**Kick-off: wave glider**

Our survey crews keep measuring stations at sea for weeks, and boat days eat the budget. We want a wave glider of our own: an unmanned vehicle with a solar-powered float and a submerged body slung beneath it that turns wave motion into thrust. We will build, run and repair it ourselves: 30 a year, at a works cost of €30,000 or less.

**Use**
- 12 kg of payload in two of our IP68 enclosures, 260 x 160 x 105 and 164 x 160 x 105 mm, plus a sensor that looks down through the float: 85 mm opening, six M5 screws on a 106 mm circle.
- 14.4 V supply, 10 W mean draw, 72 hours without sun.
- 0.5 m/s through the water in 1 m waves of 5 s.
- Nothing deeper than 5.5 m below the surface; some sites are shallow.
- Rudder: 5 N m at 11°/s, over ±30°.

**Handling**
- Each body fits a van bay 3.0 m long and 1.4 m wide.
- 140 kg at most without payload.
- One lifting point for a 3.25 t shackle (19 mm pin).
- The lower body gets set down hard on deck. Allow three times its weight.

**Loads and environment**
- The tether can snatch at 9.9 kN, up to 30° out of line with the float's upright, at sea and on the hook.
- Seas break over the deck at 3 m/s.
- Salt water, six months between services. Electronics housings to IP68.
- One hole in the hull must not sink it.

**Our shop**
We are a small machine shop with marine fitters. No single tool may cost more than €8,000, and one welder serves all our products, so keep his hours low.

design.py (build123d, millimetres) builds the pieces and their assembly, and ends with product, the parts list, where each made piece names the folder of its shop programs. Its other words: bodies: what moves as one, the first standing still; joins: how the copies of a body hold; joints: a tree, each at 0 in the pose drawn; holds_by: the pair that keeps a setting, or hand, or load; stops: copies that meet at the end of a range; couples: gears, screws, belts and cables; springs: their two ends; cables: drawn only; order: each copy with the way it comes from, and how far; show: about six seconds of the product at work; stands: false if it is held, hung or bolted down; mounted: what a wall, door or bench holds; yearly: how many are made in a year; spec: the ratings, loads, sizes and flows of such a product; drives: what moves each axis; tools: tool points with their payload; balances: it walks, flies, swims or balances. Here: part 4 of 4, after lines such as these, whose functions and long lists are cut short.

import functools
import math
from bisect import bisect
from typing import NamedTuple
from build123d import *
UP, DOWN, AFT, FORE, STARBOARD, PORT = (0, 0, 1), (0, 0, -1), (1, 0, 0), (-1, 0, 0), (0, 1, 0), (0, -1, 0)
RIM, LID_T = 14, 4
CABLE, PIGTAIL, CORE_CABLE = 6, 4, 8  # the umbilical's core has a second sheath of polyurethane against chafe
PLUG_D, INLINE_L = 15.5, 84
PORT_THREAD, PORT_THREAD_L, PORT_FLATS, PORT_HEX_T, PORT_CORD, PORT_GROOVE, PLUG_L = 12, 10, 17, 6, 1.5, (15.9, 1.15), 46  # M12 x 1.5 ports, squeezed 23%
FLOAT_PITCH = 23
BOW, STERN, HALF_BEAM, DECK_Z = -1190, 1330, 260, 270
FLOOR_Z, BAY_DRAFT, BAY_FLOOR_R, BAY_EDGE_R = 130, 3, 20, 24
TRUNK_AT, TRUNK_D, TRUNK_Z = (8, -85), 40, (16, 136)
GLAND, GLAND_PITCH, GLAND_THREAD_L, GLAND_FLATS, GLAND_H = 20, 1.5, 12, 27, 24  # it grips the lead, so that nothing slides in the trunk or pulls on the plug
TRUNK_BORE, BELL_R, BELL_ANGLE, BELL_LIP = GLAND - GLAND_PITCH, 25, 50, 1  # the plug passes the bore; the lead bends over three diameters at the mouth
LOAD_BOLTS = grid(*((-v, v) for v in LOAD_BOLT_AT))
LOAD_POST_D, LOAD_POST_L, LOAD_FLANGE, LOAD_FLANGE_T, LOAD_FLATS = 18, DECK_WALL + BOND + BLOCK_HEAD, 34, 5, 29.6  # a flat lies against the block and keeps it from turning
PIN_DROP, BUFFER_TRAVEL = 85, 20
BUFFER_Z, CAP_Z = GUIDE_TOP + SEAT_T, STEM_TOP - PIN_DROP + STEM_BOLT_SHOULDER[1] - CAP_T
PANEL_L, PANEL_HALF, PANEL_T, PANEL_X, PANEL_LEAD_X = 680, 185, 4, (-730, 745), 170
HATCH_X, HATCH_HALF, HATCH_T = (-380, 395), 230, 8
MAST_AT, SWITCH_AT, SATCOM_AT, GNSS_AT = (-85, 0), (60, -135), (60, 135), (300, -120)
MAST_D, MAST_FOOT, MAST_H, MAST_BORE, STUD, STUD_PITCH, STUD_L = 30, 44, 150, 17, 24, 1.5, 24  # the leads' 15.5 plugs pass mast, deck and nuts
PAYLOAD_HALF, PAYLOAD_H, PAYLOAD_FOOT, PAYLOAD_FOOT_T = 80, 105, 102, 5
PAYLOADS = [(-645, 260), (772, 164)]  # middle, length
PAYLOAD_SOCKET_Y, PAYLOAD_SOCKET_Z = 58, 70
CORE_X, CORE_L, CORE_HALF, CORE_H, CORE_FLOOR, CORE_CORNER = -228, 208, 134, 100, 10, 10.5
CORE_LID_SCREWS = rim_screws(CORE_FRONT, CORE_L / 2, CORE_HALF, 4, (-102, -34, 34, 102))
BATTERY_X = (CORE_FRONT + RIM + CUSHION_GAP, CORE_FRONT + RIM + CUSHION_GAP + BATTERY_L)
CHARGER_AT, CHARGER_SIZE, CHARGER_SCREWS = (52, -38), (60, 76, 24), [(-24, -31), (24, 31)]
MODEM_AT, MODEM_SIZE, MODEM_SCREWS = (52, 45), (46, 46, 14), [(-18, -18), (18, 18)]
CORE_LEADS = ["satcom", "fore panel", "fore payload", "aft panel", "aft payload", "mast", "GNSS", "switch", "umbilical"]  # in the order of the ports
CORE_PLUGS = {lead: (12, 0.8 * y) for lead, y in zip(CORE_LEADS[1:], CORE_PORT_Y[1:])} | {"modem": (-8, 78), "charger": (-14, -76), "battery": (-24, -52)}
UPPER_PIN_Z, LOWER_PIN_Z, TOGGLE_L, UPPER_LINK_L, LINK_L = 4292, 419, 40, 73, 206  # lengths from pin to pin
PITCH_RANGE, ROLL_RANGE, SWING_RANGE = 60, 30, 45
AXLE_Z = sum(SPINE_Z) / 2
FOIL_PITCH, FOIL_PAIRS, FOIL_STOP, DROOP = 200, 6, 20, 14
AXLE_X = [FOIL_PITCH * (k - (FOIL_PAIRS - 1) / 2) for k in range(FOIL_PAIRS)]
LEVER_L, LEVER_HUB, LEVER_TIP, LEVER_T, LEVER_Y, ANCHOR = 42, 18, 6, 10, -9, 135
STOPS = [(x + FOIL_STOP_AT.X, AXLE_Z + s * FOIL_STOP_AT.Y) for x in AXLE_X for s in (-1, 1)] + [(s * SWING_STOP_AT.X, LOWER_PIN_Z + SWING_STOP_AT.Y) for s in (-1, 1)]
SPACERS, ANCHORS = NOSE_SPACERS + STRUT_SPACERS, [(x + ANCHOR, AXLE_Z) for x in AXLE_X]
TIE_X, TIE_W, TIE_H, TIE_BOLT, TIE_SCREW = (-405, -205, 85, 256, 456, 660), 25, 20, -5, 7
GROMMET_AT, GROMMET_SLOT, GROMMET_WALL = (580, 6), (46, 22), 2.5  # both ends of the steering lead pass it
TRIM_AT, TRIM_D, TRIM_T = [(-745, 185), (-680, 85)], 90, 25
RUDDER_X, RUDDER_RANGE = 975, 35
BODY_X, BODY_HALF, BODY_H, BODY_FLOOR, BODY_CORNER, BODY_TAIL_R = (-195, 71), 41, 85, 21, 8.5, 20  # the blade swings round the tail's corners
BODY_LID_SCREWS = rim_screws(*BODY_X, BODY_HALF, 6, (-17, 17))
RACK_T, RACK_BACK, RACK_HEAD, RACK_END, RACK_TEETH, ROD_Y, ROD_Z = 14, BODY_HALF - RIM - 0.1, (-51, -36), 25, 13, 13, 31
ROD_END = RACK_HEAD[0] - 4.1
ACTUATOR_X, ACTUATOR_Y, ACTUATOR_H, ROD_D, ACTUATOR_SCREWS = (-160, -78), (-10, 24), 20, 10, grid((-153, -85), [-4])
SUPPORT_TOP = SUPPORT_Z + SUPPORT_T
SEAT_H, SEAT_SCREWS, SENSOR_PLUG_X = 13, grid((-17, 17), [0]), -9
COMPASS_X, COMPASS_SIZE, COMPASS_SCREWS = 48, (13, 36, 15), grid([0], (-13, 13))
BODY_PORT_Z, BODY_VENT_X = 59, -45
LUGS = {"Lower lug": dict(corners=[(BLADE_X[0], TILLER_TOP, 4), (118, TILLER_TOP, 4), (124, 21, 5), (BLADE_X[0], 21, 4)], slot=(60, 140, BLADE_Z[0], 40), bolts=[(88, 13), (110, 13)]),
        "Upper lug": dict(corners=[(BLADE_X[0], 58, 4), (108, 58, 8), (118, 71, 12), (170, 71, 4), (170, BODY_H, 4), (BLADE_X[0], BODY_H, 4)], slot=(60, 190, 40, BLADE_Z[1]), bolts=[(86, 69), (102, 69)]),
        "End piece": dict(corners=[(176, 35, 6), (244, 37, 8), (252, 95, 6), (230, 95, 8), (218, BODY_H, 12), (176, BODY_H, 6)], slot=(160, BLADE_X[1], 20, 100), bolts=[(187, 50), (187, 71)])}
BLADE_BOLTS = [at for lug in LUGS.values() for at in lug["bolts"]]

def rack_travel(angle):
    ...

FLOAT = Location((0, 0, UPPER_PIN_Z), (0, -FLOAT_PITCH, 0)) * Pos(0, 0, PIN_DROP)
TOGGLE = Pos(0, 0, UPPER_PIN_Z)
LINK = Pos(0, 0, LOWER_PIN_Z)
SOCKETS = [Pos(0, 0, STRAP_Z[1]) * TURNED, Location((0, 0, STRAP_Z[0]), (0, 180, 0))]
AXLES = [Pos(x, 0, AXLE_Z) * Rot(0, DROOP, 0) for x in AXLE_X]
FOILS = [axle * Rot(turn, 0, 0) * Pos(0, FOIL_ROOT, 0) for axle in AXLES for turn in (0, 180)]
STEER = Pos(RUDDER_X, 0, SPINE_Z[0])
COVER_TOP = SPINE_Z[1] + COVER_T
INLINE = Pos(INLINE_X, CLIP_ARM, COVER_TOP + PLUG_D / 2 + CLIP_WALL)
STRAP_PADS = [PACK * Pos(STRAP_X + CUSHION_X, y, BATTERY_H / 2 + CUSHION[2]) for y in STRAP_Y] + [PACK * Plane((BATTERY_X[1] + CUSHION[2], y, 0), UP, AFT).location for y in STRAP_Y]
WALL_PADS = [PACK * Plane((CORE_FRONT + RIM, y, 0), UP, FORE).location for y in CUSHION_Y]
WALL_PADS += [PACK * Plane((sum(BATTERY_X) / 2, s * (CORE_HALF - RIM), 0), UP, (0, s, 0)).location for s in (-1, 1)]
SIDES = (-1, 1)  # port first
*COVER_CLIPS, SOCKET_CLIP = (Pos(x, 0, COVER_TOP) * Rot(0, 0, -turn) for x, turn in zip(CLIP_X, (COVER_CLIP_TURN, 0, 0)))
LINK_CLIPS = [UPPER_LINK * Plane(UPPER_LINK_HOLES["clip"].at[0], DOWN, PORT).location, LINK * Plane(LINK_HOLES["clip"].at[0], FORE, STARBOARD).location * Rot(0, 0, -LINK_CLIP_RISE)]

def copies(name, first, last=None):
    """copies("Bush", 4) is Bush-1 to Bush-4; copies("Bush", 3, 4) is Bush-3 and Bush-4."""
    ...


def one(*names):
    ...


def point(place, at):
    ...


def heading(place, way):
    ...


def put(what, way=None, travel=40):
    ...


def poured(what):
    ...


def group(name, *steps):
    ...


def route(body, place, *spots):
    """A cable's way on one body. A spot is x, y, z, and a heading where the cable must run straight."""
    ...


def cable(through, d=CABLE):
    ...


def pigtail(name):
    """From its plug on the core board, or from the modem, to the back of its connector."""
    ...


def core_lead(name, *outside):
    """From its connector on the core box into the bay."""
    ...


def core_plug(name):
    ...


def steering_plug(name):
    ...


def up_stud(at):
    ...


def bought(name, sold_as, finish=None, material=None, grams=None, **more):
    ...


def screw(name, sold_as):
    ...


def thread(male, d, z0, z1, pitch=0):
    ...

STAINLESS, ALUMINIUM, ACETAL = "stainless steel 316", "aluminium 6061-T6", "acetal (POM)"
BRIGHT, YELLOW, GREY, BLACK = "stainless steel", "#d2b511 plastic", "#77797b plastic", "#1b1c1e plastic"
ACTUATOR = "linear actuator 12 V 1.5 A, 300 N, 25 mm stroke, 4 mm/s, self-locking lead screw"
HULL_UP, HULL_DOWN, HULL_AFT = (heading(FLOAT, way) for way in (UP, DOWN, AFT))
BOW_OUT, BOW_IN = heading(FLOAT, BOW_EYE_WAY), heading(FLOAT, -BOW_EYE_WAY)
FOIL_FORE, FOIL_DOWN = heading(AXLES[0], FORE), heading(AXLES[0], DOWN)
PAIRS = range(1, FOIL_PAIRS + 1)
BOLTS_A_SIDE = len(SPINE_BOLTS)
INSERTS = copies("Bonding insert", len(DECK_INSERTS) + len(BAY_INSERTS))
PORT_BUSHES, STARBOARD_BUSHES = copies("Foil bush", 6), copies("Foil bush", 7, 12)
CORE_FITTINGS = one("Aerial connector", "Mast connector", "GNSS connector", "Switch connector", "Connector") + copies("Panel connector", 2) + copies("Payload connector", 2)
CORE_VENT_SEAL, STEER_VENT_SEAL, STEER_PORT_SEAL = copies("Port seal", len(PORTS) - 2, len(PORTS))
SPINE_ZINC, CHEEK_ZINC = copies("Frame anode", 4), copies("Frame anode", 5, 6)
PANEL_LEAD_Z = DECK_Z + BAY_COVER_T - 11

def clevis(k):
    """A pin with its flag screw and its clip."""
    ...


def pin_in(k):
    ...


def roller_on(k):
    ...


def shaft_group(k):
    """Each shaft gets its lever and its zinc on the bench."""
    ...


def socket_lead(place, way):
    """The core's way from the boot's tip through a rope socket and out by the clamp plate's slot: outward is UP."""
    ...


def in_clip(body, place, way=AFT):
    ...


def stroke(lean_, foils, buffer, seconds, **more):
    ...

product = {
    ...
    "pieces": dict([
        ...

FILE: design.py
        bought("Acoustic beacon", "acoustic locator beacon 37.5 kHz with its own cell", BLACK, ACETAL, 190),
        bought("Actuator case", ACTUATOR, BLACK, ALUMINIUM, 120), bought("Actuator rod", ACTUATOR, BRIGHT, STAINLESS, 25, threads=[thread(False, 5, 0, -12)]),
        bought("Key", "parallel key DIN 6885 A 4x4x10", BRIGHT, STAINLESS, 1), bought("Sensor target", "target disc 19 for an inductive angle sensor", "green plastic", "FR4", 1),
        bought("Angle sensor", "absolute inductive angle sensor module 5 V, 12 bit", "green plastic", "FR4", 4),
        bought("Compass", "tilt-compensated compass module 5 V", BLACK, "ABS", 10),
        bought("Thrust washer", "NYLON M24"), bought("Gear washer", "NYLON M12"), bought("Core foot washer", "NYLON M5"),
        # Screws go into tapped holes with threadlocker, and through the shells with sealant.
        screw("Fin washer", "ISO7089 M6"), screw("Fin bolt", "ISO7380 M6x25"), screw("Well screw", "ISO7380 M5x20"), screw("Well nut", "ISO7040 M5"), screw("Load bolt", "ISO4762 M10x30"),
        screw("Well washer", "ISO7089 M5"), screw("Clip screw", "ISO7380 M5x8"), screw("Target screw", "ISO4762 M3x8"),
        screw("Strap screw", "ISO4762 M3x8"), screw("Charger screw", "ISO4762 M3x30"),
        screw("Modem screw", "ISO4762 M3x20"), screw("Core board screw", "ISO4762 M3x8"), screw("Core lid screw", "ISO7380 M4x12"), screw("Core foot screw", "ISO4762 M5x25"),
        screw("Payload screw", "ISO4762 M5x16"), screw("Stud nut", "ISO4035 M24x1.5"), screw("Antenna deck screw", "ISO7380 M5x20"), screw("Panel screw", "ISO7380 M5x20"),
        screw("Pin clip", "DIN6799 12"), screw("Flag screw", "ISO7380 M4x8"), screw("Clamp screw", "ISO7380 M4x12"), screw("Spine bolt", "ISO7380 M8x16"),
        screw("Cover screw", "ISO7380 M5x12"), screw("Foil bolt", "ISO4026 M6x45"), screw("Collar screw", "ISO4026 M5x10"),
        screw("Stop screw", "ISO7380 M5x12"), screw("Anchor screw", "ISO7380 M5x12"), screw("Roller clip", "DIN6799 7"), screw("Frame anode screw", "ISO7380 M6x20"),
        screw("Tail washer", "ISO7089 M8"), screw("Cartridge screw", "ISO7380 M4x12"), screw("Support dowel", "ISO2338 4x30"),
        screw("Frame washer", "ISO7089 M8"), screw("Frame bolt", "ISO7380 M8x25"), screw("Anode screw", "ISO7380 M6x25"), screw("Mount screw", "ISO4762 M5x70"),
        bought("Mount washer", "large washer ISO 7093 M5", BRIGHT, STAINLESS, 1.3), bought("Lever pin", "grooved pin ISO 8740 6x36", BRIGHT, STAINLESS, 8),
        screw("Beacon screw", "ISO4026 M6x12"), screw("Tail bolt", "ISO7380 M8x25"), screw("Actuator screw", "ISO4762 M4x30"), screw("Support screw", "ISO4762 M4x35"),
        screw("Shaft clip", "DIN6799 9"), screw("Sensor screw", "ISO4762 M3x20"), screw("Compass screw", "ISO4762 M3x20"), screw("Steering board screw", "ISO4762 M3x8"),
        screw("Steering cover screw", "ISO7380 M4x12"), screw("Tiller screw", "ISO7380 M5x20"), bought("Tiller pin", "grooved pin ISO 8740 3x24", BRIGHT, STAINLESS, 1.3),
        screw("Blade screw", "ISO7380 M4x25"), screw("Blade washer", "ISO7089 M4"), screw("Blade nut", "ISO10511 M4"),
    ]),
    "bodies": {
        "float": one("Hull shell"),
        "stem": one("Stem", "Stem key", "Spring cap", "Stem bolt") + copies("Joint bush", 5, 6),
        "toggle": one("Toggle") + copies("Joint bush", 2) + clevis(1),
        "umbilical": one("Umbilical", "Upper link", "Rope collar", "Junction box", "Lower link") + copies("Clamp plate", 2) + copies("Clamp screw", 8) + copies("Joint bush", 3, 4)
        + clevis(2) + clevis(4) + clevis(5) + copies("Cable clip", 3, 4) + copies("Clip screw", 2),
        "glider": copies("Spine plate", 2) + copies("Spacer", len(SPACERS)) + copies("Spine tie", len(TIE_X)) + copies("Spine bolt", 2 * BOLTS_A_SIDE) + copies("Stop pin", len(STOPS))
        + copies("Stop sleeve", len(STOPS)) + copies("Cover screw", len(TIE_X)) + PORT_BUSHES + STARBOARD_BUSHES + clevis(3) + copies("Foil spring", FOIL_PAIRS) + copies("Trim weight", len(TRIM_AT))
        + copies("Frame washer", 4 + len(TRIM_AT)) + copies("Frame bolt", 4 + len(TRIM_AT)) + copies("Anode", 2) + copies("Anode screw", 4) + copies("Mount washer", 2) + copies("Mount screw", 2) + copies("Tail shim", 2)
        + copies("Tail bolt", 6) + copies("Actuator screw", 2) + copies("Support screw", 3) + copies("Sensor screw", 2) + copies("Compass screw", 2) + copies("Steering standoff", 4)
        + copies("Steering board screw", 4) + copies("Steering cover screw", len(BODY_LID_SCREWS))
        + copies("Cable clip", 2) + [STEER_PORT_SEAL, STEER_VENT_SEAL, "Relief valve-2", "Connector-2"] + copies("Tail bush", 6) + copies("Tail washer", 6)
        + copies("Stop screw", 2 * len(STOPS)) + copies("Spring anchor", FOIL_PAIRS) + copies("Anchor screw", 2 * FOIL_PAIRS) + SPINE_ZINC + copies("Frame anode screw", 8)
        + copies("Spring roller", FOIL_PAIRS + 1, 2 * FOIL_PAIRS) + copies("Roller clip", FOIL_PAIRS + 1, 2 * FOIL_PAIRS) + copies("Shaft seal", 2) + copies("Cartridge screw", 4)
        + one("Seal cartridge", "Cartridge seal", "Rudder bush", "Support dowel", "Glider connector", "Socket clip", "Grommet")
        + one("Fore cover", "Aft cover", "Nose", "Strut", "Skid bar", "Beacon mount", "Acoustic beacon", "Beacon screw", "Steering body", "Actuator case", "Support plate",
              "Sensor seat", "Angle sensor", "Compass", "Steering board", "Steering seal", "Steering cover"),
        **{f"foil pair {k}": [f"{name}-{k}" for name in ("Foil shaft", "Lever", "Lever pin", "Spring post", "Spring roller", "Roller clip", "Collar anode", "Collar screw")] + copies("Foil", 2 * k - 1, 2 * k)
           + copies("Foil bolt", 4 * k - 3, 4 * k) + copies("Thrust washer", 2 * k - 1, 2 * k) for k in PAIRS},
        "rudder": one("Rudder shaft", "Rudder gear", "Gear washer", "Key", "Shaft clip", "Sensor target", "Target screw", "Tiller", "Tiller pin", "Rudder blade", *LUGS) + copies("Tiller screw", 2)
        + copies("Blade screw", len(BLADE_BOLTS)) + copies("Blade washer", 2 * len(BLADE_BOLTS)) + copies("Blade nut", len(BLADE_BOLTS)),
        "rack": one("Rack", "Rod connector", "Actuator rod"),
    },
    "joins": [
        # Bonded shut at the rim and at every opening; the bay floods. The buffer housing only stands in the keel block, and lifts out with its frame
        *[[name, "Deck-1", "glue"] for name in one("Rim bond", "Lower foam core", "Upper foam core", "Floor bed", "Well liner") + INSERTS],
        *[[name, "Hull shell-1", "glue"] for name in one("Rim bond", "Lower foam core", "Upper foam core", "Keel bed", "Bow bed", "Well bed", "Fin bond")],
        *[[name, "Keel block-1", "glue"] for name in one("Keel bed", "Floor bed", "Cable trunk", "Lower foam core") + copies("Load post", 4)],
        *[[name, "Bow block-1", "glue"] for name in ("Bow bed-1", "Load post-5")],
        ["Fin bond-1", "Keel fin-1", "glue"], ["Well bed-1", "Well liner-1", "glue"], ["Upper foam core-1", "Lower foam core-1", "glue"],
        *[[name, "Load plate-1", "weld"] for name in one("Buffer housing") + copies("Lift cheek", 2)],  # TIG fillets
        *[[name, "Eye pad-1", "weld"] for name in copies("Lift cheek", 2) + one("Lifting eye")],
        *[[f"Battery pad-{k}", seat, "glue"] for k, seat in enumerate(["Battery-1"] * len(STRAP_PADS) + ["Core box-1"] * len(WALL_PADS), 1)],
        *[[name, "Steering body-1", "glue"] for name in copies("Tail shim", 2)],
        ["Socket clip-1", "Glider connector-1", "clamp"],
        ["Stem bush-1", "Buffer housing-1", "press"],
        *[[f"Joint bush-{k}", seat, "press"] for k, seat in enumerate(["Toggle-1"] * 2 + ["Lower link-1"] * 2 + ["Stem-1"] * 2, 1)],
        *[[f"Foil bush-{k}", seat, "press"] for k, seat in enumerate(["Spine plate-1"] * FOIL_PAIRS + ["Spine plate-2"] * FOIL_PAIRS, 1)],
        ["Rudder bush-1", "Support plate-1", "press"], ["Support dowel-1", "Steering body-1", "press"], *[["Tiller pin-1", name, "press"] for name in one("Tiller", "Rudder shaft")],
        *[[f"Lever pin-{k}", f"{name}-{k}", "press"] for k in PAIRS for name in ("Lever", "Foil shaft")],
        *[[f"Spring post-{k}", f"Lever-{k}", "weld"] for k in PAIRS],  # TIG, round the post's far end, and dressed flush
    ],
    "joints": [
        {"name": "buffer", "type": "slide", "on": "float", "moves": "stem", "at": point(FLOAT, (0, 0, 0)), "axis": HULL_DOWN, "range": [0, BUFFER_TRAVEL], "holds_by": "load"},
        {"name": "upper pitch", "type": "hinge", "on": "stem", "moves": "toggle", "at": [0, 0, UPPER_PIN_Z], "axis": STARBOARD,
         "range": [-FLOAT_PITCH - PITCH_RANGE, PITCH_RANGE - FLOAT_PITCH], "holds_by": "load"},
        {"name": "upper roll", "type": "hinge", "on": "toggle", "moves": "umbilical", "at": [0, 0, UPPER_PIN_Z - TOGGLE_L], "axis": AFT, "range": [-ROLL_RANGE, ROLL_RANGE], "holds_by": "load"},
        {"name": "lower pitch", "type": "hinge", "on": "umbilical", "moves": "glider", "at": [0, 0, LOWER_PIN_Z], "axis": STARBOARD, "range": [-SWING_RANGE, SWING_RANGE], "holds_by": "load"},
        *[{"name": f"foil {k}", "type": "hinge", "on": "glider", "moves": f"foil pair {k}", "at": [x, 0, AXLE_Z], "axis": STARBOARD,
           "range": [-FOIL_STOP - DROOP, FOIL_STOP - DROOP], "holds_by": "load"} for k, x in zip(PAIRS, AXLE_X)],
        {"name": "rudder", "type": "hinge", "on": "glider", "moves": "rudder", "at": point(STEER, (0, 0, 0)), "axis": UP, "range": [-RUDDER_RANGE, RUDDER_RANGE]},
        {"name": "rack", "type": "slide", "on": "glider", "moves": "rack", "at": point(STEER, (ROD_END, ROD_Y, ROD_Z)), "axis": FORE, "range": [-rack_travel(RUDDER_RANGE), rack_travel(RUDDER_RANGE)]},
    ],
    "stops": [
        {"joint": "buffer", "at": 0, "between": one("Stem", "Stem bush")}, {"joint": "buffer", "at": BUFFER_TRAVEL, "between": one("Spring cap", "Buffer housing")},
        *[{"joint": "upper pitch", "at": s * PITCH_RANGE - FLOAT_PITCH, "between": one("Toggle", "Stem")} for s in SIDES],
        *[{"joint": "upper roll", "at": s * ROLL_RANGE, "between": one("Upper link", "Toggle")} for s in SIDES],
        *[{"joint": "lower pitch", "at": s * SWING_RANGE, "between": ["Lower link-1", sleeve]} for s, sleeve in zip((1, -1), copies("Stop sleeve", 13, 14))],
        *[{"joint": f"foil {k}", "at": s * FOIL_STOP - DROOP, "between": [f"Lever-{k}", sleeve]} for k in PAIRS for s, sleeve in zip((1, -1), copies("Stop sleeve", 2 * k - 1, 2 * k))],
    ],
    "couples": [{"follows": "rack", "drive": "rudder", "ratio": rack_travel(1), "between": one("Rack", "Rudder gear")}],  # it is the rack that drives
    # 300 N and 4 mm/s on a 20 mm radius. The actuator's ends of stroke are the stops, and its self-locking lead screw is the brake
    "drives": [{"joint": "rudder", "by": one("Actuator case", "Actuator rod"), "rated": 5, "peak": 6, "speed": 11, "brake": True}],
    "springs": [
        {"copy": "Buffer spring-1", "from": ["float", point(FLOAT, (0, 0, BUFFER_Z))], "to": ["stem", point(FLOAT, (0, 0, CAP_Z))]},
        *[{"copy": f"Foil spring-{k}", "from": [f"foil pair {k}", point(axle, (LEVER_L, 0, 0))], "to": ["glider", [x + ANCHOR, 0, AXLE_Z]]} for k, axle, x in zip(PAIRS, AXLES, AXLE_X)],
    ],
    # Rails: PV 18 V 5 A, from both panels through blocking diodes on the core board to the charger, which returns 16.8 V 5 A to the pack.
    #   Battery 14.4 V, fused 10 A, through the power switch, which is the stop: it cuts every load and with them the rudder drive.
    #   5 V 2 A from the core board's regulator: controller, line drivers, and the modem with its bursts of 1.5 A. It doesn't leave the sealed box.
    #   Payloads 14.4 V, up to 1 A each, mast light and radio, up to 0.5 A, and GNSS receiver, 30 mA, each fused and switched by the controller; each payload has its own RS-485 driver,
    #   and the serial lines of radio and GNSS have series resistors and clamps. The controller keeps the mean draw to 10 W of the 14 W
    #   that the panels give over a day, and on a low pack sheds the payloads and then the mast: navigation, modem and rudder take 3 W, which is fourteen days without sun.
    #   Umbilical 14.4 V, fused 3 A and switched by the controller, to the steering board, with an RS-485 pair of its own: biased, clamped at both ends, on drivers that bear 60 V.
    #   There a DRV8871, limited to 1.9 A and pulsed down to 12 V, drives the actuator (1.5 A peak) by the motor lead; a 5 V 0.5 A rail feeds the controller, the angle sensor and the compass by their leads.
    "cables": [
        *map(pigtail, CORE_LEADS),
        # The umbilical's core is gripped at both ends of each bight, by the trunk's gland and by clips, and the bights alone take the joints' whole range.
        cable(core_lead("umbilical", (-20, -114, 180), (78, -128, 148, AFT), (110, -112, 178, (0, 0.5, 0.87)), (76, -94, 206, FORE), (*TRUNK_AT, TRUNK_Z[1] + GLAND_H, DOWN), (*TRUNK_AT, TRUNK_Z[0] + BELL_R, DOWN))
              + route("toggle", TOGGLE, (14, -104, 10, (0.3, 0, -0.95)), (18, -72, -30, (-0.15, 0.9, -0.4)))
              + in_clip("umbilical", LINK_CLIPS[0]) + socket_lead(SOCKETS[0], DOWN) + socket_lead(SOCKETS[1], UP)
              + route("umbilical", LINK, (-26, 25, 190, (-0.7, 0, -0.7)), (-51, 24, 147, DOWN), (-36, 23, 120, (0.87, 0, -0.5))) + in_clip("umbilical", LINK_CLIPS[1], FORE)
              + route("umbilical", LINK, (66, 62, 140, (0.5, 0.8, -0.35)), (78, 92, 75, (-0.1, -0.25, -0.95)))
              + in_clip("glider", COVER_CLIPS[0]) + in_clip("glider", COVER_CLIPS[1]) + route("glider", INLINE, (-INLINE_L / 2, 0, 0, AFT)), CORE_CABLE),
        # The steering lead is a loose extension, plugged at both ends: it lies on the aft cover and enters the spine behind the last shaft. Unclipped, it draws out with the steering unit.
        cable(route("glider", INLINE, (INLINE_L / 2, 0, 0, AFT)) + route("glider", Location(), (540, 10, 451, AFT), (*GROMMET_AT, COVER_TOP - 1, (0.75, 0, -0.66)), (642, 8, 406, AFT))
              + route("glider", STEER, (BODY_X[0] - PLUG_L, 0, BODY_PORT_Z, AFT))),
        cable(route("glider", STEER, (BODY_X[0] + PORT_THREAD_L, 0, BODY_PORT_Z, AFT), (BODY_X[0] + RIM, 0, BODY_PORT_Z, AFT), (-155, 0, 72, AFT), steering_plug("umbilical")), PIGTAIL),
        cable(core_lead("fore panel", (-58, 80, 233, (0, 0.28, 0.96)), (-78, 86, 252, FORE), (-350, 76, 246, FORE), (-490, 40, 256), (PANEL_X[0] + PANEL_LEAD_X, 0, PANEL_LEAD_Z, FORE))),
        cable(core_lead("fore payload", (-52, 54, 220, UP), (-80, 60, 248, FORE), (-350, 62, 246, FORE),
                        (PAYLOADS[0][0] + PAYLOADS[0][1] / 2 + 16, PAYLOAD_SOCKET_Y, FLOOR_Z + PAYLOAD_SOCKET_Z, FORE))),
        cable(core_lead("aft panel", (-20, 62, 220), (60, 89, 224, AFT), (350, 80, 226, AFT), (500, 36, 254), (PANEL_X[1] - PANEL_LEAD_X, 0, PANEL_LEAD_Z, AFT))),
        cable(core_lead("aft payload", (-48, 18, 196), (-14, 52, 206), (60, 77, 214, AFT), (350, 68, 216, AFT), (560, 10, 208),
                        (PAYLOADS[1][0] - PAYLOADS[1][1] / 2 - 16, -PAYLOAD_SOCKET_Y, FLOOR_Z + PAYLOAD_SOCKET_Z, AFT))),
        # These four are long enough to lift the antenna deck and unplug it.
        cable(core_lead("mast", (-44, -36, 222), (-10, -62, 234), (6, -90, 242, PORT), (-24, -116, 246, FORE), (-72, -84, 242), (MAST_AT[0], -26, 228, STARBOARD), *up_stud(MAST_AT),
                        (*MAST_AT, DECK_Z + HATCH_T + MAST_H + 17, UP))),
        cable(core_lead("GNSS", (-30, -60, 194), (60, -64, 190), (200, -70, 165), (300, -80, 150), (332, -112, 155, PORT), (308, -136, 190), *up_stud(GNSS_AT))),
        cable(core_lead("switch", (0, -92, 222), (150, -106, 218, AFT), (180, -134, 205, PORT), (150, -160, 200, FORE), (80, -144, 212), *up_stud(SWITCH_AT))),
        cable(core_lead("satcom", (0, 106, 205), (150, 110, 195, AFT), (180, 136, 195, STARBOARD), (150, 160, 198, FORE), (80, 144, 212), *up_stud(SATCOM_AT)), 5),
        cable(route("float", FLOAT, (CORE_X + BATTERY_X[1], CORE_PLUGS["battery"][1], 203, AFT), (*core_plug("battery"), DOWN)), 4),
        cable(route("float", FLOAT, (*core_plug("charger"), UP), (-191, -91, 200, PORT), (-184, -106, 176, DOWN), (-176, CHARGER_AT[1] - CHARGER_SIZE[1] / 2, 154, STARBOARD)), 4),
        cable(route("float", FLOAT, (*core_plug("modem"), UP), (-185, 91, 198, STARBOARD), (-185, 104, 174, DOWN), (-185, MODEM_AT[1] + MODEM_SIZE[1] / 2, 149, PORT)), 3),
        cable(route("glider", STEER, (ACTUATOR_X[1], -5, 35, AFT), (-56, -13, 55, UP), (-72, -18, 74, FORE), steering_plug("motor")), 3),
        cable(route("glider", STEER, (SENSOR_PLUG_X, 0, SUPPORT_TOP + SEAT_H + 8, UP), (-23, -2, 78, FORE), (-60, -6, 75, FORE), steering_plug("angle")), 3),
        cable(route("glider", STEER, (COMPASS_X, 0, BODY_FLOOR + COMPASS_SIZE[2], UP), (COMPASS_X, 5, 60, UP), (30, 12, 76, FORE), (-60, 10, 75, FORE), steering_plug("compass")), 3),
    ],
    "order": [
        group("bow block", put("Bow block-1"), put("Load post-5", BOW_IN)),
        put("Hull shell-1"), poured("Bow bed-1"), put("@bow block", BOW_IN, 120),
        group("keel block", put("Keel block-1"), put("Cable trunk-1", HULL_UP, 130),
              *[put(f"Load post-{k}") | {"path": [heading(FLOAT, (0, 0, -LOAD_POST_L - 1)), heading(FLOAT, (x, 0, 0))]} for k, (x, _) in enumerate(LOAD_BOLTS, 1)]),
        put("Lower foam core-1", HULL_UP, 260), poured("Keel bed-1"), put("@keel block", HULL_UP, 260), poured("Well bed-1"), put("Well liner-1", HULL_UP, 260),
        put("Upper foam core-1", HULL_UP, 160), put("Keel fin-1", HULL_DOWN, 300), poured("Floor bed-1"),
        group("deck", put("Deck-1"), put(INSERTS, HULL_DOWN, 10)),
        put("@deck", HULL_UP, 160), put(copies("Fin washer", 2), HULL_UP), put(copies("Fin bolt", 2), HULL_UP), poured("Rim bond-1"), poured("Fin bond-1"),
        put("Bow eye-1", BOW_OUT),
        put("Well blank-1", HULL_UP, 150), put(copies("Well screw", 6), HULL_UP), put(copies("Well washer", 6), HULL_DOWN), put(copies("Well nut", 6), HULL_DOWN),
        group("load frame", put("Load plate-1"), put("Buffer housing-1", HULL_UP, 200), put(copies("Lift cheek", 2), HULL_UP), put("Eye pad-1", HULL_UP), put("Lifting eye-1", HULL_UP),
              put("Stem bush-1", HULL_DOWN, 100), put(CHEEK_ZINC, HULL_AFT, 130), put(copies("Frame anode screw", 9, 10), PORT), put(copies("Frame anode screw", 11, 12), STARBOARD)),
        put("@load frame", HULL_UP, 320), put(copies("Load bolt", 4), HULL_UP, 50),
        group("stem", put("Stem-1"), put("Joint bush-5", PORT), put("Joint bush-6", STARBOARD), put("Stem key-1", HULL_AFT)),
        put("@stem", HULL_DOWN, 120), put("Buffer spring-1", HULL_UP, 180), put("Spring cap-1", HULL_UP, 80), put("Stem bolt-1", HULL_UP, 210),
        group("core box", put("Core box-1"), put(copies("Port seal", len(CORE_LEADS)), HULL_AFT), put(CORE_FITTINGS, HULL_AFT),
              put(CORE_VENT_SEAL, STARBOARD), put("Relief valve-1", STARBOARD), put(copies("Battery pad", 5, 8), HULL_UP, 100), put("Battery-1", HULL_UP, 100),
              put(copies("Battery pad", 2), HULL_UP), put(copies("Battery pad", 3, 4)) | {"path": [heading(FLOAT, (10, 0, 0)), heading(FLOAT, (0, 0, 100))]}, put(copies("Battery strap", 2), HULL_UP, 100),
              put(copies("Strap screw", 2), HULL_UP, 100), put(one("Solar charger", "Satellite modem"), HULL_UP, 100), put(copies("Charger screw", 2) + copies("Modem screw", 2), HULL_UP, 100),
              put(copies("Core standoff", 6), HULL_UP, 100), put("Core board-1", HULL_UP, 70), put(copies("Core board screw", 6), HULL_UP, 70), put("Core seal-1", HULL_UP),
              put("Core lid-1", HULL_UP), put(copies("Core lid screw", len(CORE_LID_SCREWS)), HULL_UP), put("Anode-3", PORT), put(copies("Anode screw", 5, 6), HULL_UP)),
        put("@core box", HULL_UP, 150), put(copies("Core foot washer", 4), HULL_UP, 160), put(copies("Core foot screw", 4), HULL_UP, 160), put(one("Fore payload box", "Aft payload box"), HULL_UP, 150),
        put(copies("Payload screw", 8), HULL_UP, 160),
        group("toggle", put("Toggle-1"), put("Joint bush-1", FORE), put("Joint bush-2", AFT)),
        put("@toggle", DOWN, 50), *pin_in(1),
        group("lower link", put("Lower link-1"), put("Joint bush-3", PORT), put("Joint bush-4", STARBOARD)),
        group("umbilical", put("Umbilical-1"), put("Rope collar-1", STARBOARD), put("Clamp plate-1", PORT), put(copies("Clamp screw", 4), PORT), put("Upper link-1", UP), *pin_in(5),
              put("Junction box-1", PORT), put("Clamp plate-2", STARBOARD), put(copies("Clamp screw", 5, 8), STARBOARD), put("@lower link", DOWN, 50), *pin_in(2),
              put("Cable clip-3", PORT), put("Clip screw-1", PORT), put("Cable clip-4", STARBOARD), put("Clip screw-2", STARBOARD)),
        put("@umbilical", DOWN, 50), *pin_in(4), put("Trunk gland-1", HULL_UP, 150),  # round the lead, once its plug is up through the trunk
        group("antenna deck", put("Antenna deck-1"), put(one("Mast", "Power switch", "Satellite aerial", "GNSS receiver"), HULL_UP), put(copies("Stud nut", 4), HULL_DOWN), put("Mast light-1", HULL_UP)),
        put("@antenna deck", HULL_UP, 70), put(copies("Antenna deck screw", 6), HULL_UP), put(copies("Bay cover", 2), HULL_UP), put(copies("Solar panel", 2), HULL_UP), put(copies("Panel screw", 12), HULL_UP),
        *[group(f"lever {k}", put(f"Lever-{k}"), put(f"Spring post-{k}", STARBOARD), *roller_on(k)) for k in PAIRS], *map(shaft_group, PAIRS),
        *[group(f"anchor {k}", put(f"Spring anchor-{k}"), *roller_on(FOIL_PAIRS + k)) for k in PAIRS],
        *[group(f"stop {k}", put(f"Stop pin-{k}"), put(f"Stop sleeve-{k}", PORT, 50)) for k in range(1, len(STOPS) + 1)],
        group("starboard plate", put("Spine plate-2"), put(STARBOARD_BUSHES, STARBOARD)),
        group("aft cover", put("Aft cover-1"), put("Grommet-1", UP)),
        group("socket", put("Glider connector-1"), put("Socket clip-1", AFT)),
        group("cartridge", put("Seal cartridge-1"), put("Shaft seal-1", DOWN), put("Shaft seal-2", UP)),
        group("actuator", put(one("Actuator case", "Actuator rod")), put("Rod connector-1", AFT)),
        group("support", put("Support plate-1"), put("Rudder bush-1", UP)),
        group("rudder", put("Rudder blade-1"), put("Lower lug-1", DOWN), put("Upper lug-1", UP), put("End piece-1", AFT), put(copies("Blade washer", 6), PORT), put(copies("Blade screw", 6), PORT),
              put(copies("Blade washer", 7, 12), STARBOARD), put(copies("Blade nut", 6), STARBOARD), put("Tiller-1", DOWN), put(copies("Tiller screw", 2), DOWN)),
        group("steering unit", put("Steering body-1"), put("Support dowel-1", UP, 80), put(STEER_PORT_SEAL, FORE), put("Connector-2", FORE), put(STEER_VENT_SEAL, STARBOARD), put("Relief valve-2", STARBOARD),
              put("Cartridge seal-1", DOWN), put("@cartridge", DOWN), put(copies("Cartridge screw", 4), DOWN), put("Rudder shaft-1", DOWN, 70), put("Gear washer-1", UP, 70),
              put("Key-1") | {"path": [[6, 0, 0], [0, 0, 70]]}, put("Rudder gear-1", UP, 70), put("@actuator", UP, 70), put(copies("Actuator screw", 2), UP, 80), put("Rack-1", UP, 70),
              put("@support", UP, 70), put(copies("Support screw", 3), UP, 80), put("Shaft clip-1") | {"path": [[-20, 0, 0], [0, 0, 50]]},
              put("Sensor target-1", UP, 50), put("Target screw-1", UP, 50), put("Sensor seat-1", UP, 50),
              put("Angle sensor-1", UP), put(copies("Sensor screw", 2), UP, 50), put("Compass-1", UP, 70), put(copies("Compass screw", 2), UP, 80), put(copies("Steering standoff", 4), UP, 80),
              put("Steering board-1", UP), put(copies("Steering board screw", 4), UP, 50), put("Steering seal-1", UP), put("Steering cover-1", UP),
              put(copies("Steering cover screw", len(BODY_LID_SCREWS)), UP), put("@rudder", DOWN, 60), put("Tiller pin-1", PORT), put("Tail shim-1", PORT), put("Tail shim-2", STARBOARD)),

        # All that stands between the plates is built up on the port one; the starboard plate closes the spine over it
        group("glider", put("Spine plate-1"), put(PORT_BUSHES, PORT), put(copies("Spacer", len(SPACERS)) + copies("Spine tie", len(TIE_X)), STARBOARD),
              put(copies("Spine bolt", BOLTS_A_SIDE), PORT), put(one("Nose", "Strut"), STARBOARD, 50),
              *[put(f"@anchor {k}", STARBOARD) for k in PAIRS], put(copies("Anchor screw", FOIL_PAIRS), PORT),
              *[put(f"@stop {k}", STARBOARD) for k in range(1, len(STOPS) + 1)], put(copies("Stop screw", len(STOPS)), PORT),
              *[put(f"@shaft {k}", STARBOARD, 180) for k in PAIRS], put(copies("Foil spring", FOIL_PAIRS), STARBOARD),
              put("@starboard plate", STARBOARD, 150), put(copies("Spine bolt", BOLTS_A_SIDE + 1, 2 * BOLTS_A_SIDE), STARBOARD),
              put(copies("Anchor screw", FOIL_PAIRS + 1, 2 * FOIL_PAIRS), STARBOARD), put(copies("Stop screw", len(STOPS) + 1, 2 * len(STOPS)), STARBOARD),
              put(SPINE_ZINC, DOWN), put(copies("Frame anode screw", 4), PORT), put(copies("Frame anode screw", 5, 8), STARBOARD),
              put("Skid bar-1", STARBOARD), put(copies("Trim weight", len(TRIM_AT)), STARBOARD), put(copies("Frame washer", 4 + len(TRIM_AT)), PORT), put(copies("Frame bolt", 4 + len(TRIM_AT)), PORT),
              put("Beacon mount-1", UP), put(copies("Mount washer", 2), UP), put(copies("Mount screw", 2), UP, 80), put("Acoustic beacon-1", UP, 60),
              put("Beacon screw-1", STARBOARD), put("@steering unit", AFT, 90),
              *[put(copies(name, first, first + 2), way) for name in ("Tail bush", "Tail washer", "Tail bolt") for first, way in ((1, PORT), (4, STARBOARD))],
              put(copies("Anode", 2), STARBOARD), put(copies("Anode screw", 4), STARBOARD), put("Fore cover-1", UP), put("@aft cover", UP), put("@socket", UP),
              put(copies("Cover screw", 2) + copies("Cover screw", 5, 6), UP),
              *[put(copies(name, 2 * FOIL_PAIRS)[k::2], way, 130) for name in ("Thrust washer", "Foil") for k, way in enumerate((STARBOARD, PORT))],
              put(copies("Foil bolt", 4 * FOIL_PAIRS), FOIL_FORE, 70)),
        put("@glider", DOWN, 60), *pin_in(3),
        put(copies("Cable clip", 2), UP), put(copies("Cover screw", 3, 4), UP),
    ],
    "show": [
        stroke(6, FOIL_STOP, 2, 1.2), stroke(-4, -FOIL_STOP, 0, 1.2, rudder=30, **{"upper roll": 3}), stroke(7, FOIL_STOP, 12, 1.2),
        stroke(-4, -FOIL_STOP, 0, 1.2, rudder=-30, **{"upper roll": -3}), stroke(0, DROOP, 0, 1.2, rudder=0, **{"upper roll": 0}),
    ],
    "tools": [{"on": "Deck-1", "at": point(FLOAT, (0, 0, FLOOR_Z + PAYLOAD_H / 2)), "payload_kg": 12}],  # shared among the two boxes and the well
    # It swims. The float displaces 177 kg when under; with the glider's 32 kg in water and the payload it lies level at 205 draught, with 58 kg to spare.
    "balances": True,
    "stands": False,
    "mounted": ["Lifting eye-1"],
    "spec": {
        "grams": 133000,
        "volts": 14.4, "watts": 10, "ip": 68, "run_hours": 72,  # IP68 holds for the housings and deck units
        "work": [{"drive": "rack", "by": "motor", "out": "rudder", "travel": 2 * RUDDER_RANGE, "newtons": 5000, "rated": 300}],
        # At sea the 9.9 kN snatch goes through the keel block into the hull, and at recovery through the frame into the lifting eye. The foils, on their stops, take four fifths of it
        "loads": [{"on": "Lower link-1", "newtons": 9900, "way": DOWN, "at": [0, 0, LOWER_PIN_Z]}, {"joint": "rudder", "newton_metres": 5}, {"joint": "foil 1", "newton_metres": 43},
                  {"on": "Foil-1", "newtons": 650, "way": FOIL_DOWN, "at": point(FOILS[0], (33, 266, 0))}],
    },
}
